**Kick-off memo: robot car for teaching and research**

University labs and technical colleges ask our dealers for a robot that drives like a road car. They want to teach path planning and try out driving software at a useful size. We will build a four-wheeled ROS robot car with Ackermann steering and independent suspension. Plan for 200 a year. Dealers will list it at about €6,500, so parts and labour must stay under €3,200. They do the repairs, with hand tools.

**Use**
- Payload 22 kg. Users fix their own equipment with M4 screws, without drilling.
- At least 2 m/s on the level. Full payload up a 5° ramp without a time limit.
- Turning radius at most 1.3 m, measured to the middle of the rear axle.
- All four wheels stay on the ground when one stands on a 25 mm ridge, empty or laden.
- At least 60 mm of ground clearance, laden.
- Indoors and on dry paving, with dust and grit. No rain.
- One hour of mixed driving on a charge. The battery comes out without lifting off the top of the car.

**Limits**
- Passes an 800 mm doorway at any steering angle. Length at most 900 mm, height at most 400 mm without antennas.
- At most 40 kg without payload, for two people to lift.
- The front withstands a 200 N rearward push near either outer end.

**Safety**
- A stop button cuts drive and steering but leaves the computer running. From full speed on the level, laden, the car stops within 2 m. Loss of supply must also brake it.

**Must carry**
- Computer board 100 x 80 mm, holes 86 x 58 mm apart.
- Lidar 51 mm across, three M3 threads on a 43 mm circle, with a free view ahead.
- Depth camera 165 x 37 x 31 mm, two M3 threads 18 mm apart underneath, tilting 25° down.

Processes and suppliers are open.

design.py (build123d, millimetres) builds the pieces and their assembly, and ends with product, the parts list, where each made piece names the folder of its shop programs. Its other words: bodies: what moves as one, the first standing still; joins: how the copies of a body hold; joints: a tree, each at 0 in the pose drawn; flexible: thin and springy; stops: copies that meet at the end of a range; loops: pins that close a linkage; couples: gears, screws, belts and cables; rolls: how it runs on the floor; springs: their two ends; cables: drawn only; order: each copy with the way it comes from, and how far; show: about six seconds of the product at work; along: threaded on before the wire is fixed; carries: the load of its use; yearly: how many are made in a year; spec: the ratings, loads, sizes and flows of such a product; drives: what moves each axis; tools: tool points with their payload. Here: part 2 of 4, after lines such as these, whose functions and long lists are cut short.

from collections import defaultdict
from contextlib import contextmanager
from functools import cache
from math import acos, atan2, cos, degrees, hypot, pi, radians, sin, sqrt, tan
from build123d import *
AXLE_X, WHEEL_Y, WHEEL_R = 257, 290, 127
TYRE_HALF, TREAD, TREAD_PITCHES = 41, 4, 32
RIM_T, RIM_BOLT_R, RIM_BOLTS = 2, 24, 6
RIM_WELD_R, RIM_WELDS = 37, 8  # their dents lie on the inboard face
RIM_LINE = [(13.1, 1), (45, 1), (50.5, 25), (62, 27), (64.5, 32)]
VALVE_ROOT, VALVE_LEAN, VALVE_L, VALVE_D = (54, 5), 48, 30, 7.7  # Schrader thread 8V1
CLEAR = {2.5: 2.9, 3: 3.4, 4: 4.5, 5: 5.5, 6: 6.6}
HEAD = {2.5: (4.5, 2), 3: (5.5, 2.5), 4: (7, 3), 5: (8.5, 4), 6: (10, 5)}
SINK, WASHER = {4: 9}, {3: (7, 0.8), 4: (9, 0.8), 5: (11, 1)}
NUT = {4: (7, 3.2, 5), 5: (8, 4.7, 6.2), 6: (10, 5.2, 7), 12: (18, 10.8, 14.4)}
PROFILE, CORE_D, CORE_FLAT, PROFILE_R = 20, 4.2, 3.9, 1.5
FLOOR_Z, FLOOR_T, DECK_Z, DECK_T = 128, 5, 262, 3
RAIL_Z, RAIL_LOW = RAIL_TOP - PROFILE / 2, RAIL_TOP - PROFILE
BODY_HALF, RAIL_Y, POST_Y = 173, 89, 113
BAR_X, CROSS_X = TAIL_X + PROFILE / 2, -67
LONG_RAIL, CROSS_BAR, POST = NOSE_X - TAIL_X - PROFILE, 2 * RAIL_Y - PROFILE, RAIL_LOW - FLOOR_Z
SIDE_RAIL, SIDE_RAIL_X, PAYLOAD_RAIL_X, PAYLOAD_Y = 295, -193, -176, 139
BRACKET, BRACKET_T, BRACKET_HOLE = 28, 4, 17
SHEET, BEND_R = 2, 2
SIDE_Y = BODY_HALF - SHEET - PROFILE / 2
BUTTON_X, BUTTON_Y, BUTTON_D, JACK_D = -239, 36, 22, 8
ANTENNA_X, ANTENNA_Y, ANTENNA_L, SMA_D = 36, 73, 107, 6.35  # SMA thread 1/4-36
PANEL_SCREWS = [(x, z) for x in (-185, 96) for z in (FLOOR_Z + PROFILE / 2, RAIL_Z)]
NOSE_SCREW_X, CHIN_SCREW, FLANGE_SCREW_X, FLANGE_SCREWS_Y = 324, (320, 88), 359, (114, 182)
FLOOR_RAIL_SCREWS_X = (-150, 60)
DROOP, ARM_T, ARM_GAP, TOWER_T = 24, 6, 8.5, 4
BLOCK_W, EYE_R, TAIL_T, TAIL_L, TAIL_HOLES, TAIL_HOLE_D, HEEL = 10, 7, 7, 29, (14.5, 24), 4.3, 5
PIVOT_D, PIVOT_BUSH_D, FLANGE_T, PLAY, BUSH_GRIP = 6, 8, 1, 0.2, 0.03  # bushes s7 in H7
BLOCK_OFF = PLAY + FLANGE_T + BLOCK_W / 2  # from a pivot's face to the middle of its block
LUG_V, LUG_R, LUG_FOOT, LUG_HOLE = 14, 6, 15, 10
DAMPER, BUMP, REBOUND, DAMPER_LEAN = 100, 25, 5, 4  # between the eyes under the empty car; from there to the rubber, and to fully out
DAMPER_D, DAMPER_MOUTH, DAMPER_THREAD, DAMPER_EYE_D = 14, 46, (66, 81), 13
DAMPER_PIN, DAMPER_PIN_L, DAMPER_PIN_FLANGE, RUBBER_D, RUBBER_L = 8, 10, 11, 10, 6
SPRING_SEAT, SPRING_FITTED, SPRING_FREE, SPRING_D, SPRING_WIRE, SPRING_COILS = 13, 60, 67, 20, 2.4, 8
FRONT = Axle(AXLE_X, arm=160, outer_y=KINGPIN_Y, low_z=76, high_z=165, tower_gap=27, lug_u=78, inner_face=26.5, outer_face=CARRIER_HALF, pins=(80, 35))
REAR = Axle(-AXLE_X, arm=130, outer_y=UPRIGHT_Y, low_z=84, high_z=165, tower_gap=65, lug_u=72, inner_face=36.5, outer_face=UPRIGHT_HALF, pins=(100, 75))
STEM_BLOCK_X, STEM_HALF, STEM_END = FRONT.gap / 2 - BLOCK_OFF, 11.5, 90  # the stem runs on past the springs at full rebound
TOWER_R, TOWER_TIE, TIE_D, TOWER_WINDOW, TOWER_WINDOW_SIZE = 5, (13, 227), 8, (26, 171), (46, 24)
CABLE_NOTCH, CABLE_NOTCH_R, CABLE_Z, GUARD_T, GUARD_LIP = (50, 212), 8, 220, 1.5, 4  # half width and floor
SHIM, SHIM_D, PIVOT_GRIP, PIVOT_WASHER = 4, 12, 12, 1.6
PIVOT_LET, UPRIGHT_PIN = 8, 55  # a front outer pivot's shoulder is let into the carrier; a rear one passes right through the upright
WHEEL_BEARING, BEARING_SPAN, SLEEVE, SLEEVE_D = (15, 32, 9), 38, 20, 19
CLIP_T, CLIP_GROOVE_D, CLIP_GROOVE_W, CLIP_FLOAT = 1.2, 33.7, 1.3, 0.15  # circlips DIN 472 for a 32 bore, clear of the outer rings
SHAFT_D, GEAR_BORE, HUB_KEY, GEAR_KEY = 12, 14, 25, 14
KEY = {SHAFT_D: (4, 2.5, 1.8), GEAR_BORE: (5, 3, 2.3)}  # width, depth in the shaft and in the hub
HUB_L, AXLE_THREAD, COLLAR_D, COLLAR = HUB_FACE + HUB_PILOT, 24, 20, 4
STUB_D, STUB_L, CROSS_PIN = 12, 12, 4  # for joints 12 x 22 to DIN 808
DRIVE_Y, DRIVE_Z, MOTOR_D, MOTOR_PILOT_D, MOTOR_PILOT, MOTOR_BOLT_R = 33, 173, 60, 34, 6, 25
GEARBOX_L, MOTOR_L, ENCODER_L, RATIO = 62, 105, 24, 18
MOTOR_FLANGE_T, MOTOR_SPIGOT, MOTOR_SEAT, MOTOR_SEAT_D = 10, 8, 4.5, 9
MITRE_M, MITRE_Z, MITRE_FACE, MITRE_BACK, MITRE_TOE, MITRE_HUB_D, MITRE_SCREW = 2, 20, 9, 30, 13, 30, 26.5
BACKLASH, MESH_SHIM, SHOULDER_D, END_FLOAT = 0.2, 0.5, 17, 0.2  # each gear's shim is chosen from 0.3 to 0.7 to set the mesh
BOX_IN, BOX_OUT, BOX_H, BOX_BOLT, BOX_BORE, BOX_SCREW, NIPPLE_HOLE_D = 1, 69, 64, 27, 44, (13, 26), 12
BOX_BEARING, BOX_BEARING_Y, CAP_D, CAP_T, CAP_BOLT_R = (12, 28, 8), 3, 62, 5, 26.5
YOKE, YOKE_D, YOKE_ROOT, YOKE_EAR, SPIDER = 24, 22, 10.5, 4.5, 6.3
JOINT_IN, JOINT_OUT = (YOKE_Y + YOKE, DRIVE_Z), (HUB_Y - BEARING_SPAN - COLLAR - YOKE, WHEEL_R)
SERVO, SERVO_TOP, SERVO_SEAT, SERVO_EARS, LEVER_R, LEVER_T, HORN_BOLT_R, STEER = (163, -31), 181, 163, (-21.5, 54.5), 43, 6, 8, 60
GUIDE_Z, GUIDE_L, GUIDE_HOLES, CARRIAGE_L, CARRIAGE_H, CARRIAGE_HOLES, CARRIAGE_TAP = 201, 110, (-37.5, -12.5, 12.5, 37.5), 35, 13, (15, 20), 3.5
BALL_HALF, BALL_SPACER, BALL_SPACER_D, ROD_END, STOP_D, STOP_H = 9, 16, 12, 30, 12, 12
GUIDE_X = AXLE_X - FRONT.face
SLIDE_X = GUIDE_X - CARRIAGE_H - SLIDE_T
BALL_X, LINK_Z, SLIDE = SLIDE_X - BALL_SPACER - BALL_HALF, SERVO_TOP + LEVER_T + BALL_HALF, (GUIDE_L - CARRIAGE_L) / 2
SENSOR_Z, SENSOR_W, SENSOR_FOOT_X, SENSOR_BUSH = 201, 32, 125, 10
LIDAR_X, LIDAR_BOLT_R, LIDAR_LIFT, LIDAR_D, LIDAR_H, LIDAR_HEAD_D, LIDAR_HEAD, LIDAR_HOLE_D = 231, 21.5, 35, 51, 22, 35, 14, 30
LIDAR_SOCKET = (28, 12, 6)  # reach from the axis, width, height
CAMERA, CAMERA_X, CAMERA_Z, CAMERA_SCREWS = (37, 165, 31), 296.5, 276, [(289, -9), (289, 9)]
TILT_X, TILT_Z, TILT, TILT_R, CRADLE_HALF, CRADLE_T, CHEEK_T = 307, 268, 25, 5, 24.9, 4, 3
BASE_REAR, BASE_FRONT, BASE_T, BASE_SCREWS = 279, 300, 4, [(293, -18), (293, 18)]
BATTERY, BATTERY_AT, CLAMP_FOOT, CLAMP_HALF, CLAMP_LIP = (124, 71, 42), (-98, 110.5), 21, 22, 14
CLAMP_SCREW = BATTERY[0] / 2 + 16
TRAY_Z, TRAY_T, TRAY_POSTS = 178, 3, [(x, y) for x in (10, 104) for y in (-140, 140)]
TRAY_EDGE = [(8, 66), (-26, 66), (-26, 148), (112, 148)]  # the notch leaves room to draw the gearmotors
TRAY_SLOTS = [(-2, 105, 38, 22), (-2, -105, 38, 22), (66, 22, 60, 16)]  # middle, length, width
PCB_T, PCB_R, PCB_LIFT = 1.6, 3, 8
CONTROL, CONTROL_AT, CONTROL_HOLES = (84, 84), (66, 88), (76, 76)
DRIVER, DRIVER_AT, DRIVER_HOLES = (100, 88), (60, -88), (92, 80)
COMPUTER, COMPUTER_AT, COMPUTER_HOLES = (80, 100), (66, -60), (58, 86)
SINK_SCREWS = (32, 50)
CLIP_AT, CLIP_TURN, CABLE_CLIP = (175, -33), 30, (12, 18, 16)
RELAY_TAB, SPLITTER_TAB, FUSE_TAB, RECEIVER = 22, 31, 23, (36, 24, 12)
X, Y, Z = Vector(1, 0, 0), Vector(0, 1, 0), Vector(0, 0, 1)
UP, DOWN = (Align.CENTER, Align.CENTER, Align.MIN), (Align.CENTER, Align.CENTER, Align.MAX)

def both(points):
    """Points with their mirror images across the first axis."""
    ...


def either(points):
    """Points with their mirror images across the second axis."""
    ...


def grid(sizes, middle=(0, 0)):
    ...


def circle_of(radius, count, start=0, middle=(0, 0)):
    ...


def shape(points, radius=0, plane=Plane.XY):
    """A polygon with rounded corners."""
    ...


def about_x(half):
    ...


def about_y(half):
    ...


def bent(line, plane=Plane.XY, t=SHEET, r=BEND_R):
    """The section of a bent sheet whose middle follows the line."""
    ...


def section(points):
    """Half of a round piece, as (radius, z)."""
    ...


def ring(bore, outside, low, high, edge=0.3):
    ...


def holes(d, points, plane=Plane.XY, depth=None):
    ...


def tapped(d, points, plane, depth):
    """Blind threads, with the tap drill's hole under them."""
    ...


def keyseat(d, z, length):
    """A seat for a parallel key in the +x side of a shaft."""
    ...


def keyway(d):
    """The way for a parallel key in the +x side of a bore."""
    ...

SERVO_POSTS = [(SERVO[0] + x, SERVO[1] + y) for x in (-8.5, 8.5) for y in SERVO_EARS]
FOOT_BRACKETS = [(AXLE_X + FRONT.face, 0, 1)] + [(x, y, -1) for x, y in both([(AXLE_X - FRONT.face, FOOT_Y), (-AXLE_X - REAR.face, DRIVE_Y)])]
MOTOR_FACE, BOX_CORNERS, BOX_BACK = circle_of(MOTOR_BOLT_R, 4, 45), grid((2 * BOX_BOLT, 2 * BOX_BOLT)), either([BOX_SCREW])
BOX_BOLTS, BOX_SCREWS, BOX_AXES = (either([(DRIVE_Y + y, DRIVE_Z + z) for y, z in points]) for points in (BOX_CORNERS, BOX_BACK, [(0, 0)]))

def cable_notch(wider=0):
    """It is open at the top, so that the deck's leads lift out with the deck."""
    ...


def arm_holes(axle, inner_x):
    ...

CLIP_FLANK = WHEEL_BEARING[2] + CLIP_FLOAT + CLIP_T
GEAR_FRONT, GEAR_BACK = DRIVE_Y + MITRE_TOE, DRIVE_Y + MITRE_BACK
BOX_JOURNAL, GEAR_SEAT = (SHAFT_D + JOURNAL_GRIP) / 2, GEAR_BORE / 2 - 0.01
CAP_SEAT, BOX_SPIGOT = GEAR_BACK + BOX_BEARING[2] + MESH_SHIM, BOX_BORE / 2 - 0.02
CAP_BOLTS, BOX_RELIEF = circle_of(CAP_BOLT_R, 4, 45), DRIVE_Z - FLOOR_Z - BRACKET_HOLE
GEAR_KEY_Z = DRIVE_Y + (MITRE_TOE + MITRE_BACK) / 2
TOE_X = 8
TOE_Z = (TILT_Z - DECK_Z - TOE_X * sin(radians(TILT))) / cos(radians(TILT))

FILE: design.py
CRADLE_LINE = [(BASE_REAR + 1, CAMERA_Z), (BASE_REAR + 1, DECK_Z + BASE_T), (BASE_REAR + 5, DECK_Z + BASE_T), (BASE_REAR + 5, CAMERA_Z - CRADLE_T), (TILT_X - 4, CAMERA_Z - CRADLE_T),
               (TILT_X - 4, TILT_Z - 4), (TILT_X + 3, TILT_Z - 4), (TILT_X + TOE_X, TILT_Z - TOE_Z), (TILT_X + TOE_X, TILT_Z + 3), (TILT_X + 4, CAMERA_Z)]


def make_camera_cradle():
    """Its heel rests on the base when level, and its toe meets the deck at full tilt."""
    with BuildPart() as part:
        with BuildSketch(Plane.XZ):
            add(shape(CRADLE_LINE))
        extrude(amount=CRADLE_HALF, both=True)
        for y in (-CRADLE_HALF, CRADLE_HALF):
            tapped(4, [(TILT_X, TILT_Z)], Plane.XZ.offset(y), 10)
        holes(CLEAR[3], CAMERA_SCREWS, Plane.XY.offset(CAMERA_Z))
    return part.part


def make_tray():
    with BuildPart() as part:
        with BuildSketch():
            add(shape(about_x(TRAY_EDGE), 5))
            for x, y, length, width in TRAY_SLOTS:
                with Locations((x, y)):
                    SlotOverall(length, width, mode=Mode.SUBTRACT)
        extrude(amount=TRAY_T, dir=Z)
        holes(CLEAR[4], TRAY_POSTS)
        holes(3, grid(CONTROL_HOLES, CONTROL_AT))
        holes(2.5, grid(COMPUTER_HOLES, COMPUTER_AT))
    return part.part


CLAMP_X, CLAMP_Y, CLAMP_Z = BATTERY[0] / 2 + 0.3 + SHEET / 2, BATTERY[1] / 2 + 0.3 + SHEET / 2, BATTERY[2] + 2 + SHEET / 2
CLAMP_LINE = [(-CLAMP_X - CLAMP_FOOT, SHEET / 2), (-CLAMP_X, SHEET / 2), (-CLAMP_X, CLAMP_Z), (CLAMP_X, CLAMP_Z), (CLAMP_X, SHEET / 2), (CLAMP_X + CLAMP_FOOT, SHEET / 2)]
LIP_LINE = [(-CLAMP_Y, CLAMP_Z - CLAMP_LIP), (-CLAMP_Y, CLAMP_Z), (CLAMP_Y, CLAMP_Z), (CLAMP_Y, CLAMP_Z - CLAMP_LIP)]


def make_battery_clamp():
    with BuildPart() as part:
        extrude(bent(CLAMP_LINE, Plane.XZ), CLAMP_HALF, both=True)
        extrude(bent(LIP_LINE, Plane.YZ), CLAMP_HALF, both=True)
        holes(CLEAR[4], either([(CLAMP_SCREW, 0)]))
    return part.part


def board(size, pattern):
    with BuildPart() as part:
        with BuildSketch():
            RectangleRounded(*size, PCB_R)
        extrude(amount=PCB_T)
        holes(3.2, grid(pattern))
    return part.part


def make_control_board():
    return board(CONTROL, CONTROL_HOLES)


def make_driver_board():
    return board(DRIVER, DRIVER_HOLES)


# ---------------------------------------------------------------- standard parts
def turned(points):
    with BuildPart() as part:
        revolve(section(points), Axis.Z)
    return part.part


def hexagon(flats, z=0):
    with BuildSketch(Plane.XY.offset(z)) as sketch:
        RegularPolygon(flats / 2, 6, major_radius=False)
    return sketch.sketch


def keyed(outline, key, top, depth):
    with BuildPart() as part:
        revolve(section(outline), Axis.Z)
        extrude(hexagon(key, top), -depth, mode=Mode.SUBTRACT)
    return part.part


def shank(d, length):
    return [(0, -length), (0.39 * d, -length), (d / 2, 0.11 * d - length)]


def make_screw(d, length):
    head, key = HEAD[d]
    return keyed([*shank(d, length), (d / 2, 0), (head / 2, 0), (head / 2, 0.9 * d), (0.45 * head, d), (0, d)], key, d, 0.55 * d)


def make_sems_screw(d, length):
    """A screw with a captive conical washer; z = 0 is the washer's underside."""
    (head, key), (washer, t) = HEAD[d], WASHER[d]
    return keyed([*shank(d, length - t), (d / 2, 0), (washer / 2, 0), (washer / 2, t), (head / 2, t), (head / 2, t + 0.9 * d), (0.45 * head, t + d), (0, t + d)], key, t + d, 0.55 * d)


def make_countersunk_screw(d, length):
    return keyed([*shank(d, length), (d / 2, -0.62 * d), (1.12 * d, 0), (0, 0)], 0.6 * d, 0, 0.44 * d)


def make_button_screw(length):
    return keyed([*shank(6, length), (3, 0), (5.25, 0), (5.25, 0.5), (4.75, 1.3), (3.6, 2.6), (2.4, 3.3), (0, 3.3)], 4, 3.3, 2)


def make_thumb_screw(d, length):
    return turned([*shank(d, length), (d / 2, 0), (d, 0), (d, 1.5 * d), (2 * d - 0.4, 1.5 * d), (2 * d, 1.5 * d + 0.4), (2 * d, 2.3 * d), (2 * d - 0.3, 2.375 * d), (0, 2.375 * d)])


def make_grease_nipple():
    with BuildPart() as part:
        revolve(section([*shank(6, 5.5), (3, 0), (3, 3), (2.3, 4.5), (2.3, 5.5), (3.25, 7), (3.25, 8), (2, 10), (0, 10)]), Axis.Z)
        extrude(hexagon(7), 3)
    return part.part


def make_set_screw(d, length):
    return keyed([*shank(d, length), (d / 2, 0), (0, 0)], d / 2, 0, 1.9)


def make_shoulder_screw(d, length, thread, thread_l, head):
    r, high = d / 2 - 0.015, 0.7 * d + 0.3
    return keyed([*shank(thread, length + thread_l), (thread / 2, -length), (r, -length), (r, 0), (head / 2, 0), (head / 2, high - 0.5), (head / 2 - 0.5, high), (0, high)], d / 2, high, d / 2)


def make_nut(d, flats, high, insert=0):
    with BuildPart() as part:
        extrude(hexagon(flats), high)
        edge = 0.062 * flats
        revolve(section([(0, 0), (flats / 2, 0), (0.58 * flats, edge), (0.58 * flats, high - edge), (flats / 2, high), (0, high)]), Axis.Z, mode=Mode.INTERSECT)
        if insert:
            revolve(section([(0, high), (0.47 * flats, high), (0.47 * flats, insert - 0.07 * flats), (0.4 * flats, insert), (0, insert)]), Axis.Z)
        Hole(d / 2)
    return part.part


def make_lock_nut(d):
    return make_nut(d, *NUT[d])


def make_washer(bore, outside, t):
    return turned([(bore / 2, 0), (outside / 2, 0), (outside / 2, t), (bore / 2, t)])


def make_spring_pin(d, length):
    """As fitted, with its slot closed; free, it is 0.5 larger."""
    return turned(ring(0.6 * d, d + 0.04, 0, length, 0.4))


def make_circlip():
    r = WHEEL_BEARING[1] / 2
    with BuildPart() as part:
        with BuildSketch():
            Circle(CLIP_GROOVE_D / 2)
            Circle(CLIP_GROOVE_D / 2 - 3.2, mode=Mode.SUBTRACT)
            eyes = circle_of(r - 2, 1, 22) + circle_of(r - 2, 1, -22)
            with Locations(*eyes):
                Circle(2.4)
                Circle(1.25, mode=Mode.SUBTRACT)
            with Locations((r, 0)):
                Rectangle(10, 6.5, mode=Mode.SUBTRACT)
        extrude(amount=CLIP_T)
    return part.part


def make_stud(d, length):
    return turned([*shank(d, length), (d / 2, 0), (0, 0)])


def make_bush(bore, outside, length, flange):
    """The flange lies on z = 0, the sleeve points down."""
    r, outside = bore / 2 + 0.02, outside + BUSH_GRIP
    return turned([(r, FLANGE_T - length), (outside / 2 - 0.3, FLANGE_T - length), (outside / 2, FLANGE_T - length + 0.5), (outside / 2, 0), (flange / 2, 0), (flange / 2, FLANGE_T), (r, FLANGE_T)])


def make_inner_ring(bore, outside, width):
    r, shoulder = bore / 2, bore / 2 + 0.16 * (outside - bore)
    return turned([(r + 0.3, 0), (shoulder, 0), (shoulder, width), (r + 0.3, width), (r, width - 0.3), (r, 0.3)])


def make_outer_ring(bore, outside, width):
    return turned(ring(bore + 0.32 * (outside - bore) + 0.6, outside, 0, width))


def make_key(d, length):
    with BuildPart() as part:
        extrude(keyseat(d, 0, length), KEY[d][0])
    return part.part


def make_standoff(d, length, stud):
    with BuildPart() as part:
        extrude(hexagon(HEAD[d][0]), length)
        Cylinder(d / 2, stud, align=DOWN)
        holes(d, [(0, 0)], Plane.XY.offset(length), min(length - 2, 9))
    return part.part


def make_cable_clip():
    """Its adhesive pad is z = 0, and the cables pass along x."""
    with BuildPart() as part:
        with BuildSketch(Plane.YZ), Locations((0, CABLE_CLIP[2] / 2)):
            Rectangle(*CABLE_CLIP[1:])
            RectangleRounded(CABLE_CLIP[1] - 4, CABLE_CLIP[2] - 4, 3, mode=Mode.SUBTRACT)
        extrude(amount=CABLE_CLIP[0] / 2, both=True)
    return part.part


def make_grommet(d, t):
    r = d / 2
    return turned([(r - 2, -1.5), (r + 1, -1.5), (r + 1.5, 0), (r, 0), (r, t), (r + 1.5, t), (r + 1, t + 1.5), (r - 2, t + 1.5)])


def make_edge_guard():
    """It lies on the motor plate's cable notch, with a lip down each face."""
    with BuildPart() as part:
        extrude(Pos(0, 0, -GUARD_T) * cable_notch(GUARD_LIP), TOWER_T + 2 * GUARD_T, dir=Z)
        extrude(Pos(0, 0, -GUARD_T) * cable_notch(-GUARD_T), TOWER_T + 2 * GUARD_T, dir=Z, mode=Mode.SUBTRACT)
        extrude(cable_notch(2 * GUARD_LIP) - cable_notch(), TOWER_T, dir=Z, mode=Mode.SUBTRACT)
        split(bisect_by=Plane.XZ.offset(-RAIL_LOW))
    return part.part


def make_t_nut():
    """For slot 6; the profile's face is z = 0."""
    with BuildPart() as part:
        extrude(shape(about_y([(2.9, -0.6), (2.9, -1.8), (5, -1.8), (5, -3.5), (3.1, -5.4)]), plane=Plane.YZ), 5, both=True)
        Hole(2)
    return part.part


def make_corner_bracket():
    with BuildPart() as part:
        extrude(shape([(0, 0), (BRACKET, 0), (BRACKET, BRACKET_T), (BRACKET_T, BRACKET), (0, BRACKET)], plane=Plane.XZ), PROFILE / 2, both=True)
        with Locations((BRACKET_T, 0, BRACKET_T)):
            Box(BRACKET, PROFILE - 5, BRACKET, align=(Align.MIN, Align.CENTER, Align.MIN), mode=Mode.SUBTRACT)
        holes(CLEAR[4], [(BRACKET_HOLE, 0)])
        holes(CLEAR[4], [(0, BRACKET_HOLE)], Plane.YZ)
    return part.part


# ---------------------------------------------------------------- bought units
TYRE_R = WHEEL_R - TREAD - TYRE_HALF
VALVE_WAY = Vector(0, -sin(radians(VALVE_LEAN)), cos(radians(VALVE_LEAN)))
VALVE_PLANE = Plane((0, *VALVE_ROOT), x_dir=X, z_dir=VALVE_WAY)


def air_space(wall):
    """The tyre's section, drawn in by wall, less the rim."""
    r, bead = TYRE_HALF - wall, RIM_LINE[-1][1] - 1.3 * wall
    with BuildSketch() as sketch:
        with BuildLine():
            ThreePointArc((TYRE_R, r), (TYRE_R + r, 0), (TYRE_R, -r))
            for s in (1, -1):
                TangentArc((TYRE_R, s * r), (RIM_LINE[-1][0] + 0.5, s * bead), tangent=(-1, 0))
            Polyline((RIM_LINE[-1][0] + 0.5, bead), (48, bead - 6), (48, 6 - bead), (RIM_LINE[-1][0] + 0.5, -bead))
        make_face()
        add(shape(about_x([(0, 40), (RIM_LINE[-1][0], 40), *RIM_LINE[:1:-1], (RIM_LINE[2][0] + 1, 0)])), mode=Mode.SUBTRACT)
        for s in (1, -1):
            add(bent([(a, s * b) for a, b in RIM_LINE], t=RIM_T + 0.1, r=2.95), mode=Mode.SUBTRACT)
    return Plane.XZ * sketch.sketch.faces().sort_by(SortBy.AREA)[-1]


def tread_block(low, high, rise, start, share):
    """A block between two angles of the tyre's section, counted from the crown."""
    point = lambda r, a: (TYRE_R + r * cos(radians(a)), r * sin(radians(a)))
    pitch = 360 / TREAD_PITCHES
    with BuildPart() as part:
        with BuildSketch(Plane.XZ.rotated((0, 0, (start - share / 2) * pitch))):
            with BuildLine():
                ThreePointArc(*[point(TYRE_HALF + rise, a) for a in (low, (low + high) / 2, high)])
                Polyline(point(TYRE_HALF + rise, high), point(TYRE_HALF - 2, high), point(TYRE_HALF - 2, low), point(TYRE_HALF + rise, low))
            make_face()
        revolve(axis=Axis.Z, revolution_arc=share * pitch)
    return part.part


def side_lug(side, angle, rise, half):
    """A flat-topped lug at an angle of the tyre's section; its outline's x points to the crown."""
    lean = radians(angle)
    out, normal, way = (v.rotate(Axis.Z, 180 / TREAD_PITCHES) for v in (X, Vector(cos(lean), 0, side * sin(lean)), Vector(sin(lean), 0, -side * cos(lean))))
    plane = Plane(out * TYRE_R + normal * (TYRE_HALF - 2.5), x_dir=way, z_dir=normal)
    with BuildPart() as part:
        extrude(shape(about_x(half), plane=plane), 2.5 + rise, dir=normal)
    return part.part


def make_tyre():
    rows = [(1.5, 14.5, TREAD, 0, 0.76), (18.5, 31, TREAD, 0.5, 0.72)] + [(low, low + 6, 1, start, 0.26) for low in (79, 88) for start in (0.32, 0.68)]
    lugs = [(41, 3.2, [(5.5, 8), (-3.5, 8), (-6, 5.5), (-3.5, 2.7), (-6, 0)]), (65, 1.5, [(10, 0), (3, 7.5), (-7, 5.5)])]
    blocks = [tread_block(s * a, s * b, *rest) for a, b, *rest in rows for s in (1, -1)] + [side_lug(s, *lug) for lug in lugs for s in (1, -1)]
    with BuildPart() as part:
        revolve(air_space(0), Axis.Z)
        add([place * block for place in PolarLocations(0, TREAD_PITCHES).locations for block in blocks])
        revolve(air_space(4.5), Axis.Z, mode=Mode.SUBTRACT)
    return part.part


def make_inner_tube():
    def air(wall):
        r, bed = TYRE_HALF - 4.6 - wall, RIM_LINE[2][0] + 1.5 + wall
        with BuildSketch(Plane.XZ) as sketch:
            with BuildLine():
                ThreePointArc((TYRE_R, r), (TYRE_R + r, 0), (TYRE_R, -r))
                Polyline((TYRE_R, r), (72, r - 4), (bed + 10, r - 13), (bed, r - 16), (bed, 16 - r), (bed + 10, 13 - r), (72, 4 - r), (TYRE_R, -r))
            make_face()
        return sketch.sketch

    with BuildPart() as part:
        revolve(air(0), Axis.Z)
        holes(VALVE_D + 0.06, [(0, 0)], VALVE_PLANE, 9)
        revolve(air(1.5), Axis.Z, mode=Mode.SUBTRACT)
    return part.part


def make_rim():
    with BuildPart() as part:
        revolve(bent(RIM_LINE, Plane.XZ, RIM_T, 3), Axis.Z)
        mirror(about=Plane.XY)
        holes(CLEAR[4], circle_of(RIM_BOLT_R, RIM_BOLTS))
        holes(6, circle_of(RIM_WELD_R, RIM_WELDS, 180 / RIM_WELDS), Plane.XY.offset(-RIM_T), 0.3)
        holes(8, [(0, 0)], VALVE_PLANE, 20)
    return part.part


def make_valve():
    return turned([(1.5, -2), (VALVE_D / 2, -2), (VALVE_D / 2, VALVE_L + 6), (1.5, VALVE_L + 6)])


def make_valve_cap():
    return turned([(VALVE_D / 2, 0), (4.8, 0), (4.8, 9), (3.6, 13), (0, 13), (0, 8), (VALVE_D / 2, 8)])


PISTON, EYE_TOP, COLLAR_Z = DAMPER_MOUTH + 5 + REBOUND, DAMPER_MOUTH - BUMP - RUBBER_L, SPRING_SEAT + SPRING_FITTED


def make_damper_cylinder():
    """z = 0 is the lower eye, under the empty car."""
    r, guide, cap = DAMPER_D / 2, PISTON - REBOUND, DAMPER_THREAD[1] + 1
    with BuildPart() as part:
        revolve(section([(2.05, DAMPER_MOUTH), (r - 1, DAMPER_MOUTH), (r, DAMPER_MOUTH + 1), (r, cap), (8.5, cap), (8.5, cap + 7), (6.5, cap + 9), (0, cap + 9),
                         (0, cap + 6), (5.55, cap + 6), (5.55, guide), (2.05, guide)]), Axis.Z)
        with BuildSketch(Plane.YZ):
            with Locations((0, DAMPER - 5)):
                SlotCenterToCenter(10, DAMPER_EYE_D, rotation=90)
            with Locations((0, cap - 2)):
                Rectangle(20, 20, mode=Mode.SUBTRACT)
        extrude(amount=DAMPER_PIN_L / 2 - PLAY, both=True)
        holes(DAMPER_PIN, [(0, DAMPER)], Plane.YZ)
    return part.part


def make_spring_collar():
    r = DAMPER_D / 2
    return turned([(r, COLLAR_Z - 2), (r + 0.4, COLLAR_Z - 2), (r + 0.4, COLLAR_Z), (10.5, COLLAR_Z), (10.5, COLLAR_Z + 4), (9.5, COLLAR_Z + 5), (r, COLLAR_Z + 5)])


def make_damper_rod():
    return turned([(0, EYE_TOP - 7), (2, EYE_TOP - 7), (2, PISTON), (5.5, PISTON), (5.5, PISTON + 4), (0, PISTON + 4)])


def make_damper_eye():
    with BuildPart() as part:
        revolve(section([(0, 4), (4, 4), (4.5, 10), (10.5, SPRING_SEAT - 2), (10.5, SPRING_SEAT), (7.4, SPRING_SEAT), (7.4, EYE_TOP), (2, EYE_TOP), (2, EYE_TOP - 8), (0, EYE_TOP - 8)]), Axis.Z)
        Cylinder(DAMPER_EYE_D / 2, DAMPER_PIN_L - 2 * PLAY, rotation=(0, 90, 0))
        holes(DAMPER_PIN, [(0, 0)], Plane.YZ)
    return part.part


def make_bump_rubber():
    return turned([(2, EYE_TOP), (RUBBER_D / 2, EYE_TOP), (RUBBER_D / 2, EYE_TOP + RUBBER_L - 2), (RUBBER_D / 2 - 1, EYE_TOP + RUBBER_L), (2, EYE_TOP + RUBBER_L)])


def make_rod_end():
    """Ball at the origin, bolt along z, shank along x."""
    with BuildPart() as part:
        Cylinder(10, 6)
        revolve(shape([(8.5, 0), (8.5, 3), (13, 5), (ROD_END - 5, 5), (ROD_END - 5, 6), (ROD_END, 6), (ROD_END, 0)]), Axis.X)
        Sphere(7.04, mode=Mode.SUBTRACT)
        holes(6, [(0, 0)], Plane.YZ.offset(ROD_END), 14)
    return part.part


def make_rod_end_ball():
    with BuildPart() as part:
        Sphere(7)
        Cylinder(4.2, 2 * BALL_HALF)
        Hole(3.05)
    return part.part


def make_guide_rail():
    with BuildPart() as part:
        extrude(shape(about_y([(6, 0), (6, 4.5), (5, 5.5), (6, 6.5), (6, 8)]), plane=Plane.YZ), GUIDE_L / 2, both=True)
        with Locations(*[(x, 0, 8) for x in GUIDE_HOLES]):
            CounterBoreHole(1.75, 3, 4.5)
    return part.part


def make_carriage():
    with BuildPart() as part:
        extrude(shape(about_y([(0, CARRIAGE_H), (13.5, CARRIAGE_H), (13.5, 3), (6.05, 3), (6.05, 4.52), (5.07, 5.5), (6.05, 6.48), (6.05, 8.3), (0, 8.3)]), plane=Plane.YZ), CARRIAGE_L / 2, both=True)
        tapped(3, grid(CARRIAGE_HOLES), Plane.XY.offset(CARRIAGE_H), CARRIAGE_TAP)
    return part.part


HORN = SERVO_TOP - SERVO_SEAT


def make_servo_case():
    """z = 0 is the underside of the ears."""
    middle = sum(SERVO_EARS) / 2
    with BuildPart() as part:
        with BuildSketch(Plane.XY.offset(-33)), Locations((0, middle)):
            RectangleRounded(30, 65, 3)
        extrude(amount=44)
        with BuildSketch(), Locations((0, middle)):
            RectangleRounded(28, 86, 2)
        extrude(amount=4)
        Cylinder(6, HORN - 4, align=UP)
        holes(8.1, [(0, 0)], Plane.XY.offset(HORN - 4), 12)
        holes(CLEAR[4], [(x - SERVO[0], y - SERVO[1]) for x, y in SERVO_POSTS])
    return part.part


def make_servo_horn():
    with BuildPart() as part:
        revolve(section([(0, HORN - 15.9), (4, HORN - 15.9), (4, HORN - 3), (12, HORN - 3), (12, HORN), (0, HORN)]), Axis.Z)
        holes(3, circle_of(HORN_BOLT_R, 4, 45))
    return part.part


def make_angle_sensor():
    return turned([(3.03, -8), (SENSOR_BUSH / 2, -8), (SENSOR_BUSH / 2, 0), (11, 0), (11, 14), (10, 15), (0, 15), (0, 6.1), (3.03, 6.1)])


def make_sensor_shaft():
    low = SERVO_TOP + 1 - SENSOR_Z
    with BuildPart() as part:
        revolve(section([(0, low), (2.6, low), (3, low + 0.4), (3, 6), (0, 6)]), Axis.Z)
        with Locations((1.5, 0, low)):
            Box(3, 8, 9, align=(Align.MIN, Align.CENTER, Align.MIN), mode=Mode.SUBTRACT)
    return part.part


MOTOR_APEX, MOTOR_END = REAR.face + MOTOR_FLANGE_T, -GEARBOX_L - MOTOR_L
MOTOR_KEY_Z = MOTOR_APEX - (MITRE_TOE + MITRE_BACK) / 2


def make_planetary_gearbox():
    """z = 0 is the mounting face."""
    r, p, shaft = MOTOR_D / 2, MOTOR_PILOT_D / 2 - 0.02, SHOULDER_D / 2 + 0.05
    with BuildPart() as part:
        revolve(section([(shaft, MOTOR_PILOT), (p - 0.5, MOTOR_PILOT), (p, MOTOR_PILOT - 0.5), (p, 0), (r - 0.5, 0), (r, -0.5), (r, 0.5 - GEARBOX_L), (r - 0.5, -GEARBOX_L),
                         (4.05, -GEARBOX_L), (4.05, -56), (23, -56), (23, -14), (shaft, -14)]), Axis.Z)
        holes(5, MOTOR_FACE, depth=10)
    return part.part


def make_planetary_output():
    back, tip = MOTOR_APEX - MITRE_BACK - MESH_SHIM, MOTOR_APEX - MITRE_TOE
    with BuildPart() as part:
        revolve(section([(0, -30), (22, -30), (22, -14.2), (SHOULDER_D / 2, -14.2), (SHOULDER_D / 2, back), (GEAR_SEAT, back), (GEAR_SEAT, tip - 0.5), (GEAR_SEAT - 0.5, tip), (0, tip)]), Axis.Z)
        with Locations((0, 0, -30)), PolarLocations(14.5, 4):
            Cylinder(8.2, 24, align=DOWN)
        extrude(keyseat(GEAR_BORE, MOTOR_KEY_Z, GEAR_KEY), GEAR_BORE, mode=Mode.SUBTRACT)
    return part.part


def make_motor_stator():
    r, top = MOTOR_D / 2, -GEARBOX_L
    return turned([(4.05, top), (r - 0.5, top), (r, top - 0.5), (r, MOTOR_END + 0.5), (r - 0.5, MOTOR_END), (4.05, MOTOR_END), (4.05, MOTOR_END + 6), (22, MOTOR_END + 6), (22, top - 6), (4.05, top - 6)])


def make_motor_rotor():
    """Sun wheel, armature, commutator and the encoder's disc."""
    e, top = MOTOR_END, -GEARBOX_L
    return turned([(0, -31), (6, -31), (6, -55.8), (4, -55.8), (4, top - 10), (21.4, top - 14), (21.4, e + 26), (11, e + 22), (11, e + 6.2), (4, e + 6.2), (4, e - 9), (19, e - 9), (19, e - 10), (0, e - 10)])


def make_encoder():
    e = MOTOR_END
    return turned([(26, e), (28, e), (28, e - ENCODER_L + 2), (26, e - ENCODER_L), (0, e - ENCODER_L), (0, e - ENCODER_L + 2), (26, e - ENCODER_L + 2)])


def make_mitre_gear():
    """The cone's apex is the origin; a tooth and the keyway point along x."""
    pitch, k = MITRE_M * MITRE_Z / 2, sqrt(0.5)
    cone = pitch / k
    base, toe = cone * cos(radians(20)), 1 - MITRE_FACE / cone
    involute = lambda r: tan(acos(min(base / r, 1))) - acos(min(base / r, 1))

    def flank(height, side, scale):
        r = cone + height
        a = (pi * MITRE_M - BACKLASH) / 4 / cone + involute(cone) - involute(r)
        up = r * cos(a) - cone
        return Vector(pitch + up * k, side * r * sin(a), pitch - up * k) * scale

    def end(scale):
        low, high = -1.45 * MITRE_M, MITRE_M
        sides = [Edge.make_three_point_arc(*[flank(h, s, scale) for h in (low, 0, high)]) for s in (1, -1)]
        return Face(Wire([sides[0], Edge.make_line(flank(high, 1, scale), flank(high, -1, scale)), sides[1], Edge.make_line(flank(low, -1, scale), flank(low, 1, scale))]))

    root, bore, hub = (pitch - 1.25 * MITRE_M * k, pitch + 1.25 * MITRE_M * k), GEAR_BORE / 2, MITRE_HUB_D / 2
    with BuildPart() as tooth:
        loft([end(0.995), end(toe + 0.005)], ruled=True)
    with BuildPart() as part:
        revolve(section([(bore, MITRE_TOE + 0.3), (bore + 0.3, MITRE_TOE), (10.5, MITRE_TOE), (root[0] * toe, root[1] * toe), root, (hub, MITRE_SCREW - 2.5), (hub, MITRE_BACK - 1),
                         (SHOULDER_D / 2, MITRE_BACK - 1), (SHOULDER_D / 2, MITRE_BACK), (bore, MITRE_BACK)]), Axis.Z)
        with PolarLocations(0, MITRE_Z):
            add(tooth.part)
        extrude(keyway(GEAR_BORE), MITRE_BACK, dir=Z, mode=Mode.SUBTRACT)
        holes(4, [(0, MITRE_SCREW)], Plane.YZ.offset(hub), hub - bore)
    return part.part


def yoke(length):
    """The joint's middle is the origin, the ears lie at +x and -x, the hub points down."""
    with BuildPart() as part:
        with BuildSketch(Plane.YZ), Locations((0, -YOKE_ROOT / 2)):
            SlotCenterToCenter(YOKE_ROOT, 2 * YOKE_EAR, rotation=90)
        extrude(amount=YOKE_D / 2, both=True)
        Box(2 * (SPIDER + PLAY), YOKE_D, 2 * YOKE, mode=Mode.SUBTRACT)
        Cylinder(YOKE_D / 2 - 0.2, 2 * YOKE, mode=Mode.INTERSECT)
        revolve(section([(0, -YOKE_ROOT), (YOKE_D / 2 - 0.1, -YOKE_ROOT), (YOKE_D / 2, -YOKE_ROOT - 1), (YOKE_D / 2, 0.5 - length), (YOKE_D / 2 - 0.5, -length), (0, -length)]), Axis.Z)
        holes(5.06, [(0, 0)], Plane.YZ)
    return part.part

def make_cardan_yoke():
    with BuildPart() as part:
        add(yoke(YOKE))
        revolve(section([(0, -YOKE), (STUB_D / 2 + 0.3, -YOKE), (STUB_D / 2, 0.3 - YOKE), (STUB_D / 2, STUB_L + 0.3 - YOKE), (0, STUB_L + 0.3 - YOKE)]), Axis.Z, mode=Mode.SUBTRACT)
        holes(CROSS_PIN, [(0, STUB_L / 2 - YOKE)], Plane.YZ)
    return part.part


def make_cardan_cross():
    with BuildPart() as part:
        Box(2 * SPIDER, 2 * SPIDER, 9)
        chamfer(part.edges().filter_by(Axis.Z), 2.5)
        Cylinder(2.5, YOKE_D - 1, rotation=(0, 90, 0))
        Cylinder(2.5, YOKE_D - 1, rotation=(90, 0, 0))
    return part.part


CARDAN_L, PLUNGE = hypot(JOINT_OUT[0] - JOINT_IN[0], JOINT_OUT[1] - JOINT_IN[1]), 3


def make_cardan_sleeve():
    length = CARDAN_L - YOKE - PLUNGE
    with BuildPart() as part:
        add(yoke(length))
        extrude(hexagon(12.08, -length), 50, mode=Mode.SUBTRACT)
    return part.part


def make_cardan_plunger():
    with BuildPart() as part:
        add(yoke(YOKE))
        extrude(hexagon(12, -YOKE), -45)
    return part.part


def make_lidar():
    r, h = LIDAR_D / 2, LIDAR_HEAD_D / 2
    with BuildPart() as part:
        revolve(section([(0, 0), (r - 1, 0), (r, 1), (r, LIDAR_H - 1.5), (r - 1.5, LIDAR_H), (h, LIDAR_H), (h, LIDAR_H + LIDAR_HEAD - 1), (h - 1, LIDAR_H + LIDAR_HEAD), (0, LIDAR_H + LIDAR_HEAD)]), Axis.Z)
        with Locations((0, 0, 1.5)):
            Box(*LIDAR_SOCKET, align=(Align.MAX, Align.CENTER, Align.MIN))
        holes(3, circle_of(LIDAR_BOLT_R, 3, 180), depth=7)
    return part.part


LENSES = [(-37, 11), (13, 13), (37, 13), (-24, 3), (-60, 1.5), (60, 1.5)]  # the smallest two are the microphones


def camera_face(inset, x):
    with BuildSketch(Plane.YZ.offset(x)) as sketch, Locations((0, CAMERA[2] / 2)):
        SlotOverall(CAMERA[1] - 2 * inset, CAMERA[2] - 2 * inset)
    return sketch.sketch


def make_camera():
    with BuildPart() as part:
        extrude(camera_face(0, -CAMERA[0] / 2), CAMERA[0])
        fillet(part.faces().filter_by(Axis.X).edges(), 1.5)
        extrude(camera_face(3.5, CAMERA[0] / 2), -2, mode=Mode.SUBTRACT)
        extrude(camera_face(-1, CAMERA[0] / 2 - 3) - camera_face(0.4, CAMERA[0] / 2 - 3), -0.5, mode=Mode.SUBTRACT)  # the bezel's seam
        holes(3, [(x - CAMERA_X, y) for x, y in CAMERA_SCREWS], depth=6)
    return part.part


def make_camera_window():
    with BuildPart() as part:
        extrude(camera_face(3.6, CAMERA[0] / 2 - 2), 1.5)
        for y, d in LENSES:
            holes(d, [(y, CAMERA[2] / 2)], Plane.YZ)
    return part.part


def make_camera_lens():
    return turned([(0, 0), (5.4, 0), (5.4, 1.2), (3.5, 1.2), (3, 0.5), (0, 1)])


def make_stop_switch():
    r = BUTTON_D / 2
    return turned([(0, -34), (r - 1, -34), (r - 1, -16), (r, -16), (r, 0), (14.5, 0), (14.5, 3), (13.5, 4), (13.5, 10), (12, 12), (0, 12)])


def make_stop_cap():
    return turned([(0, 12), (14, 12), (20.5, 14), (20.5, 17), (19, 19), (13, 20.5), (12, 20), (0, 20)])


def make_power_button():
    r = BUTTON_D / 2
    return turned([(0, -30), (r - 1, -30), (r - 1, -16), (r, -16), (r, 0), (12.5, 0), (12.5, 0.8), (10.5, 2), (9, 2), (9, 1), (8, 1), (8, 2), (0, 2)])


def make_charging_socket():
    return turned([(0, -13), (3.25, -13), (3.25, -8), (JACK_D / 2, -8), (JACK_D / 2, 0), (5, 0), (5, 2), (2.8, 2), (2.8, -7), (1, -7), (1, 0), (0, 0)])


def make_socket_cap():
    return turned([(2.8, -3), (2.95, -2.5), (2.95, 2), (6.5, 2), (6.5, 4), (2.5, 5), (2, 9), (0, 9), (0, 2), (1.6, 2), (1.6, -3)])


def make_antenna_socket():
    """z = 0 is the deck's underside."""
    with BuildPart() as part:
        revolve(section([(0, -10), (1.5, -10), (1.5, -2), (SMA_D / 2, -2), (SMA_D / 2, 12), (0, 12)]), Axis.Z)
        extrude(hexagon(8, -2), 2)
    return part.part


def make_antenna():
    return turned([(SMA_D / 2, 0), (4.9, 0), (4.9, 10), (4.4, 11), (4.4, 24), (4.7, 25), (3.9, ANTENNA_L - 3), (2.8, ANTENNA_L - 0.8), (0, ANTENNA_L), (0, 5), (SMA_D / 2, 5)])


def block(size, radius):
    with BuildPart() as part:
        Box(*size, align=UP)
        fillet(part.edges(), radius)
    return part.part


def make_battery():
    return block(BATTERY, 4)


def make_battery_pad():
    with BuildPart() as part:
        Box(100, 2 * CLAMP_HALF - 4, 2, align=UP)
    return part.part


def tabbed(size, tab):
    """A moulded case with a screw tab at each end of x."""
    with BuildPart() as part:
        with BuildSketch():
            SlotCenterToCenter(2 * tab, 11)
        extrude(amount=4)
        with BuildSketch():
            RectangleRounded(*size[:2], 2)
        extrude(amount=size[2])
        holes(CLEAR[4], either([(tab, 0)]))
    return part.part


def make_relay():
    with BuildPart() as part:
        add(tabbed((30, 28, 24), RELAY_TAB))
        with Locations((0, 0, 24)), GridLocations(16, 16, 2, 2):
            Box(6.3, 0.8, 8, align=UP)
    return part.part


def make_splitter():
    with BuildPart() as part:
        add(tabbed((50, 32, 18), SPLITTER_TAB))
        with Locations((0, 0, 18)), GridLocations(8, 18, 6, 2):
            Box(5, 12, 3, align=UP)
    return part.part


def make_fuse_holder():
    with BuildPart() as part:
        add(tabbed((34, 16, 14), FUSE_TAB))
        with Locations((0, 0, 14)):
            Box(19, 5.5, 10, align=UP)
    return part.part


def make_connector(size):
    """Socket and plug, mated along x; the socket's adhesive pad is z = 0."""
    length, width, high = size
    with BuildPart() as part:
        Box(length / 2, width, high, align=(Align.MAX, Align.CENTER, Align.MIN))
        with Locations((0, 0, 1)):
            Box(length / 2, width - 2, high - 2, align=(Align.MIN, Align.CENTER, Align.MIN))
        with Locations((0, 0, high - 1)):  # the latch
            Box(length / 3, 5, 3, align=UP)
    return part.part


def make_receiver():
    return block(RECEIVER, 1.5)


SINK_AT = (14, 0)


def make_computer_board():
    with BuildPart() as part:
        with BuildSketch():
            RectangleRounded(*COMPUTER, 3)
        extrude(amount=PCB_T)
        holes(2.75, grid(COMPUTER_HOLES))
        with Locations((12, 0, PCB_T)):  # the module in its socket
            Box(45, 70, 6, align=UP)
        holes(2.5, grid(SINK_SCREWS, SINK_AT), Plane.XY.offset(PCB_T + 6), 5)
    return part.part


def make_computer_sink():
    with BuildPart() as part:
        with Locations((*SINK_AT, PCB_T + 6)):
            Box(40, 58, 4, align=UP)
            with GridLocations(0, 5, 1, 9):
                Box(40, 1.6, 19, align=UP)
        holes(CLEAR[2.5], grid(SINK_SCREWS, SINK_AT), Plane.XY.offset(PCB_T + 6))
    return part.part


COMPUTER_PORTS = [(-30, 14, 16), (-13, 14, 16), (5, 16, 13.5), (23, 15, 6), (35.5, 9, 11)]  # y, width, height: USB, USB, network, HDMI, 4 A barrel socket 5.5 x 2.1


def make_computer_ports():
    with BuildPart() as part:
        with Locations((-COMPUTER[0] / 2 + 9, 2, PCB_T)):
            Box(14, 72, 1, align=UP)
        for y, width, high in COMPUTER_PORTS:
            with Locations((-COMPUTER[0] / 2 + 8, y, PCB_T)):
                Box(18, width, high, align=UP)
        for y, width, high in COMPUTER_PORTS[:-1]:
            with Locations((-COMPUTER[0] / 2, y, PCB_T + high / 2)):
                Box(16, width - 1.5, high - 1.5, mode=Mode.SUBTRACT)
        y, _, high = COMPUTER_PORTS[-1]
        holes(6.3, [(y, PCB_T + high / 2)], Plane.YZ.offset(-COMPUTER[0] / 2), 8)
    return part.part


# ---------------------------------------------------------------- where each copy stands, and the order of assembly
places, bodies, steps = defaultdict(list), defaultdict(list, frame=[]), [[]]
joins, joints, loops, couples, stops, springs, drives = [], [], [], [], [], [], []
SIDES = {"left": 1, "right": -1}


def at(point, z=Z, x=None):
    return Location(Plane(origin=Vector(point), z_dir=z, x_dir=x or (Y if abs(z.X) > 0.9 else X)))


def axis_of(place, way=Z):
    return (place * Pos(way)).position - place.position


def listed(vector):
    return [round(v, 5) + 0 for v in vector]


def put(piece, place, body="frame"):
    places[piece].append(place)
    bodies[body].append(name := f"{piece}-{len(places[piece])}")
    return name


def step(names, way=None, travel=40):
    steps[-1].append({"put": names, **({"from": listed(way.normalized()), "travel": travel} if way else {})})


def fit(piece, spots, body="frame", travel=40, way=None):
    """Copies that each go in along their own z, or along way."""
    names, ways = [], defaultdict(list)
    for place in spots:
        names.append(put(piece, place, body))
        ways[tuple(listed(way or axis_of(place)))].append(names[-1])
    for direction, same in ways.items():
        step(same, Vector(direction), travel)
    return names


def first(piece, place, body="frame"):
    step([name := put(piece, place, body)])
    return name


@contextmanager
def group(name, way, travel):
    steps.append([])
    yield
    inner = steps.pop()
    steps[-1].append({"group": name, "steps": inner})
    step(["@" + name], way, travel)


def screws(d, length, spots, body="frame"):
    return fit(f"Screw M{d}x{length}", spots, body, length + 3)


def sems(d, length, spots, body="frame", travel=None):
    return fit(f"Sems screw M{d}x{length}", spots, body, travel or length + 3)


def on(z, points, way=Z):
    return [at((x, y, z), way) for x, y in points]


def rail(piece, start, along, length, nuts, way, travel=40, x=None):
    """A length of profile, with its T-nuts slid in from the far end."""
    with group(f"{piece.lower()} {len(places[piece]) + 1}", way, travel):
        first(piece, at(start, along, x))
        for point, face in sorted(nuts, key=lambda nut: Vector(nut[0]).dot(along)):
            fit("T-nut", [at(point, face, along)], travel=round(length - (Vector(point) - Vector(start)).dot(along) + 10), way=along)


def bracket(corner, a, b, upright="Screw M4x8"):
    """Its leg along a lies on the floor or a rail, and its leg along b on a tower or post."""
    place = at(corner, b, a)
    fit("Corner bracket", [place], way=a + b, travel=50)
    sems(4, 10, [place * Pos(BRACKET_HOLE, 0, BRACKET_T)], travel=35)
    fit(upright, [place * at((BRACKET_T, 0, BRACKET_HOLE), X)], travel=35)


def hinge(name, fixed, point, axis, moves=None, **more):
    joints.append({"name": name, "type": "hinge", "on": fixed, "moves": moves or name, "at": listed(point), "axis": listed(axis), **more})


def loop(a, b, point, axis, **more):
    loops.append({"between": [a, b], "at": listed(point), "axis": listed(axis), **more})


def bearing(number, place, housing, fixed, turning, way, travel=15):
    rings = [put(f"Outer ring {number}", place, fixed), put(f"Inner ring {number}", place, turning)]
    step(rings, way, travel)
    joins.append([rings[0], housing, "press"])
    return rings[1]


def lay_floor():
    first("Floor", Pos(0, 0, FLOOR_Z - FLOOR_T))
    for s in (1, -1):
        rail("Post", (BAR_X, s * POST_Y, FLOOR_Z), Z, POST, [((BAR_X, s * (POST_Y + PROFILE / 2), RAIL_LOW - BRACKET_HOLE), Y * s)], Z)
        nuts = [((x, s * SIDE_Y, FLOOR_Z), -Z) for x in FLOOR_RAIL_SCREWS_X] + [((x, s * (BODY_HALF - SHEET), z), Y * s) for x, z in PANEL_SCREWS if z < RAIL_Z]
        rail("Side rail", (SIDE_RAIL_X, s * SIDE_Y, FLOOR_Z + PROFILE / 2), X, SIDE_RAIL, nuts, Z)
    screws(5, 16, on(FLOOR_Z - FLOOR_T, both([(BAR_X, POST_Y)]), -Z))
    screws(4, 10, on(FLOOR_Z - FLOOR_T, both([(x, SIDE_Y) for x in FLOOR_RAIL_SCREWS_X]), -Z))
    screws(5, 16, on(FLOOR_Z, both([CHIN_SCREW])))


def mitre_gear(place, body, travel):
    width, sink, _ = KEY[GEAR_BORE]
    gear = fit("Mitre gear", [place], body, travel, -axis_of(place) if "motor" in body else None)[0]
    fit("Set screw", [place * at((GEAR_BORE / 2 - sink + width + 5, 0, MITRE_SCREW), X)], body, 10)
    return gear


def mitre_box(side, s):
    box, keyed_up = (at((-AXLE_X, 0, DRIVE_Z), Y * s, x) for x in (X, Z))
    output = f"{side} output"
    with group(f"{side} mitre box", X, 40):
        housing = first("Gear housing", box)
        fit("Grease nipple", [box * at((-REAR.gap / 2, 0, DRIVE_Y), -X)], travel=10)
        inner = bearing(6001, box * Pos(0, 0, BOX_BEARING_Y), housing, "frame", output, Y * s, 70)
        with group(f"{side} output shaft", Y * s, 70):
            shaft = first("Output shaft", keyed_up, output)
            fit("Gear key", [keyed_up * Pos(0, 0, GEAR_KEY_Z)], output, 8, Z)
            wheel = mitre_gear(keyed_up * Pos(0, 0, DRIVE_Y), output, 50)
        with group(f"{side} bearing cap", Y * s, 30):
            cap = first("Bearing cap", box)
            fit("Bearing shim", [box * Pos(0, 0, CAP_SEAT - MESH_SHIM)], travel=15, way=Y * -s)
            outer = bearing(6001, box * Pos(0, 0, GEAR_BACK), cap, "frame", output, Y * -s)
        screws(4, 12, [box * Pos(x, y, BOX_OUT + CAP_T) for x, y in CAP_BOLTS])
    joins.extend([[inner, shaft, "press"], [outer, shaft, "press"]])
    hinge(output, "frame", Vector(-AXLE_X, s * DRIVE_Y, DRIVE_Z), Y)
    return wheel


def gearmotor(side, s, wheel):
    """It goes in with its flange and its mitre gear on."""
    case, shaft, rotor = at((MOTOR_APEX - AXLE_X, s * DRIVE_Y, DRIVE_Z), -X, Y), f"{side} motor shaft", f"{side} rotor"
    half_tooth = radians(180 / MITRE_Z)
    clock = Z * cos(half_tooth) + Y * sin(half_tooth)
    with group(f"{side} gearmotor", X, 40):
        unit = [put(piece, case) for piece in ("Planetary gearbox", "Motor stator", "Encoder")]
        unit += [put("Motor rotor", case, rotor), put("Planetary output", at(case.position, -X, clock), shaft)]
        step(unit)
        fit("Motor flange", [case], travel=40)
        screws(5, 12, [case * Pos(x, y, MOTOR_SEAT) for x, y in MOTOR_FACE])
        fit("Pinion shim", [case * Pos(0, 0, MOTOR_APEX - MITRE_BACK - MESH_SHIM)], shaft, 25)
        fit("Gear key", [at(case.position - X * MOTOR_KEY_Z, -X, clock)], shaft, 8, clock)
        pinion = mitre_gear(at((-AXLE_X, s * DRIVE_Y, DRIVE_Z), X, clock), shaft, 25)
    screws(5, 80, [at((-AXLE_X - REAR.face, y, z), -X) for y, z in BOX_BOLTS if y * s > 0])
    hinge(shaft, "frame", case.position, X)
    hinge(rotor, "frame", case.position, X)
    couples.append({"follows": shaft, "drive": f"{side} output", "ratio": -s, "between": [pinion, wheel]})
    couples.append({"follows": rotor, "drive": shaft, "ratio": RATIO, "between": unit[3:], "unit": True})
    # the peak is what the driver board's limits leave to each wheel when both stall: 11 A a motor. There is no holding brake.
    drives.append({"joint": f"rear {side} wheel", "by": [unit[1], unit[3]], "rated": 5.46, "peak": 10.5, "speed": 1050, "brake": False})


def lay_rear_drive():
    face, back = REAR.face - AXLE_X, -REAR.face - AXLE_X
    with group("rear axle", Z, 130):
        first("Rear tower", at((back, 0, 0), X, Y))
        wheels = {side: mitre_box(side, s) for side, s in SIDES.items()}
        screws(5, 12, [at((back, y, z), -X) for y, z in BOX_SCREWS])
        with group("motor plate", X, 15):
            plate = first("Motor plate", upright := at((face, 0, 0), -X, -Y))
            joins.append([fit("Edge guard", [upright], travel=35, way=Z)[0], plate, "glue"])
        for side, s in SIDES.items():
            gearmotor(side, s, wheels[side])


def lay_front_towers():
    with group("front towers", Z, 130):
        first("Front tower", at((GUIDE_X, 0, 0), X, Y))
        fit("Tower tie", [at((GUIDE_X + TOWER_T, y, z), X) for y, z in either([TOWER_TIE])], travel=10)
        fit("Front tower", [at((AXLE_X + FRONT.gap / 2, 0, 0), X, Y)], travel=30)
        screws(4, 45, [at((AXLE_X + FRONT.face, y, z), X) for y, z in either([TOWER_TIE])])
        fit("Lock nut M4", [at((GUIDE_X, y, z), -X) for y, z in either([TOWER_TIE])], travel=15)
        guide = at((GUIDE_X, 0, GUIDE_Z), -X, Y)
        fit("Guide rail", [guide], travel=15)
        screws(3, 8, [guide * Pos(x, 0, 3.5) for x in GUIDE_HOLES])
        carriage = fit("Carriage", [guide], "slide", 80, Y)[0]
        ends = [guide * Pos(s * (GUIDE_L + STOP_D) / 2, 0, 0) for s in (1, -1)]
        for s, stop in zip((1, -1), fit("Slide stop", ends, travel=15)):
            stops.append({"joint": "slide", "at": s * SLIDE, "between": [carriage, stop]})
        screws(4, 12, [end * Pos(0, 0, STOP_H - 4) for end in ends])
    joints.append({"name": "slide", "type": "slide", "on": "frame", "moves": "slide", "at": [GUIDE_X, 0, GUIDE_Z], "axis": [0, 1, 0], "range": [-SLIDE, SLIDE]})
    for x, y, way in FOOT_BRACKETS:
        bracket((x, y, FLOOR_Z), X * way, Z)
    fit("Slide plate", [at((SLIDE_X, 0, 0), X, Y)], "slide", 15, -X)
    sems(3, 10, [at((SLIDE_X, y, z), -X) for y, z in grid(CARRIAGE_HOLES, (0, GUIDE_Z))], "slide")


def axle_set(name, s, start, housing, fixed, front):
    """Bearings, axle and hub; start is the frame on the inner bearing's inner face."""
    wheel, out = f"{name} wheel", Y * s
    for z, way in ((CLIP_FLANK - CLIP_T, -out), (BEARING_SPAN - CLIP_FLANK, out)):
        joins.append([fit("Circlip", [start * Pos(0, 0, z)], fixed, 15, way)[0], housing, "snap"])
    rings = [bearing(6002, start, housing, fixed, wheel, -out)]
    fit("Axle sleeve", [start * Pos(0, 0, WHEEL_BEARING[2])], wheel)
    rings.append(bearing(6002, start * Pos(0, 0, BEARING_SPAN - WHEEL_BEARING[2]), housing, fixed, wheel, out))
    shaft = fit("Front axle" if front else "Rear axle", [start], wheel, 125, -out)[0]
    joins.extend([ring, shaft, "press"] for ring in rings)
    if front:
        fit("Axle sleeve", [start * Pos(0, 0, BEARING_SPAN)], wheel, 85)
    hub = start * Pos(0, 0, BEARING_SPAN + front * SLEEVE)
    fit("Hub key", [hub * Pos(0, 0, HUB_L / 2)], wheel, 8, axis_of(hub, X))
    fit("Hub", [hub], wheel, 65)
    fit("Washer M12", [hub * Pos(0, 0, HUB_L)], wheel, 30)
    fit("Lock nut M12", [hub * Pos(0, 0, HUB_L + 2.5)], wheel, 30)
    hubs[name] = hub
    return shaft


def wishbone(axle, name, s, piece, pivot, upper):
    """A plate with its pivot blocks and bushes."""
    body = f"{name} {'upper' if upper else 'lower'} arm"
    frame = Pos(axle.x, 0, 0) * Rot(0, 0, 90 - 90 * s) * Pos(0, *pivot) * Rot(-DROOP, 0, 0)
    face, kind = (-Z, "Upper block") if upper else (Z, "Lower block")
    inner = axle.inner_face + BLOCK_OFF if not upper else STEM_BLOCK_X if axle is FRONT else axle.outer_face + BLOCK_OFF
    eyes = [(k * inner, 0, 1) for k in (1, -1)] + [(k * (axle.outer_face + BLOCK_OFF), axle.arm, -1) for k in (1, -1)]
    with group(body, axis_of(frame, Y), 60):
        first(piece, frame, body)
        for x, y, tail in eyes:
            flange = (1 if x > 0 else -1) * (1 if upper and y == 0 else -1)
            with group(f"{kind.lower()} {len(places[kind]) + 1}", axis_of(frame, face), 15):
                eye = first(kind, frame * at((x, y, 0), (Y * tail).cross(face), Y * tail), body)
                joins.append([fit("Pivot bush", [frame * at((x + flange * BLOCK_W / 2, y, 0), X * flange)], body, 12)[0], eye, "press"])
        spots = arm_holes(axle, inner)
        if upper:
            screws(4, 12, [frame * Pos(x, y, ARM_T / 2) for x, y in spots], body)
        else:
            lugs = either([(axle.face - BLOCK_W / 2, axle.lug_u)])
            fit("Damper lug", [frame * at((x, y, 0), X, Y) for x, y in lugs], body, 15, axis_of(frame))
            screws(4, 12, [frame * Pos(x, y, ARM_T / 2 + TAIL_T) for x, y in spots + [(x, y + u) for x, y in lugs for u in (-LUG_HOLE, LUG_HOLE)]], body)
    return body


def pair(axle, s, pivot, half):
    """Two frames on a pivot's axis that face away from each other."""
    return [at((axle.x + k * half, s * pivot[0], pivot[1]), X * k) for k in (1, -1)]


def pivot_pin(axle, s, pivot, head, length, packing=None, thickness=0, body="frame"):
    """One shoulder screw through both eyes and what carries them; the nut seats on the shoulder's end and squeezes nothing."""
    spot = lambda x, way: at((axle.x + x, s * pivot[0], pivot[1]), way)
    fit(f"Shoulder screw 6x{length}", [spot(head, X)], body, length + 12)
    if packing:
        fit(packing, [spot(head - length + thickness, -X)], body, 15)
    fit("Lock nut M5", [spot(head - length, -X)], body, 11)


def lower_pin(axle, s):
    pivot_pin(axle, s, axle.low_in, (axle.low_pin - SHIM) / 2, axle.low_pin, "Pivot shim", SHIM)


def dampers(axle, name, s, arm):
    for k, which in ((1, "fore"), (-1, "aft")):
        cylinder, rod = f"{name} {which} damper", f"{name} {which} damper rod"
        place = Pos(axle.x + k * (axle.face + FLANGE_T + DAMPER_PIN_L / 2), s * axle.foot[0], axle.foot[1]) * Rot(s * DAMPER_LEAN, 0, 0)
        up, point = axis_of(place), lambda z: (place * Pos(0, 0, z)).position
        eyes = [(at(point(z) - X * (k * DAMPER_PIN_L / 2), X * k), body, screw) for z, body, screw in ((DAMPER, "frame", "Sems screw M5x16"), (0, arm, "Damper screw"))]
        with group(cylinder, Y * s if axle is REAR else X * k, 30):
            step(unit := [put("Damper cylinder", place, cylinder), put("Damper rod", place, rod), put("Spring collar", place, cylinder)])
            rubber = fit("Bump rubber", [place], rod, 20, -up)[0]
            spring = fit("Spring", [place * Pos(0, 0, SPRING_SEAT)], rod, 70, -up)[0]
            fit("Damper eye", [place], rod, 15, -up)
            for eye, body, _ in eyes:
                fit("Damper sleeve", [eye], body, 15, X * -k)
        for eye, body, screw in eyes:
            fit(screw, [eye * Pos(0, 0, DAMPER_PIN_L)], body, 25)
        hinge(cylinder, "frame", point(DAMPER), X * s)
        joints.append({"name": rod, "type": "slide", "on": cylinder, "moves": rod, "at": listed(point(50)), "axis": listed(up), "range": [-REBOUND, BUMP]})
        loop(rod, arm, point(0), X)
        springs.append({"copy": spring, "from": [cylinder, listed(point(COLLAR_Z))], "to": [rod, listed(point(SPRING_SEAT))]})
        if k > 0:
            stops.extend([{"joint": arm, "at": axle.rebound, "between": unit[:2]}, {"joint": arm, "at": axle.bump, "between": [unit[0], rubber]}])


def corner_joints(axle, name, s, lower, upper, carrier):
    point = lambda pivot: Vector(axle.x, s * pivot[0], pivot[1])
    hinge(lower, "frame", point(axle.low_in), X * s, range=[axle.rebound, axle.bump])
    hinge(carrier, lower, point(axle.low_out), X * s)
    hinge(upper, "frame", point(axle.high_in), X * s)
    loop(upper, carrier, point(axle.high_out), X)
    for pivot in (axle.low_out, axle.high_out):
        if axle is FRONT:  # the bores carry them, so they are only run up to 2 N m
            fit(f"Shoulder screw 6x{PIVOT_GRIP + PIVOT_LET}", pair(axle, s, pivot, axle.outer_face + PIVOT_GRIP), carrier, 33)
        else:
            pivot_pin(axle, s, pivot, UPRIGHT_PIN / 2, UPRIGHT_PIN, body=carrier)
    dampers(axle, name, s, lower)
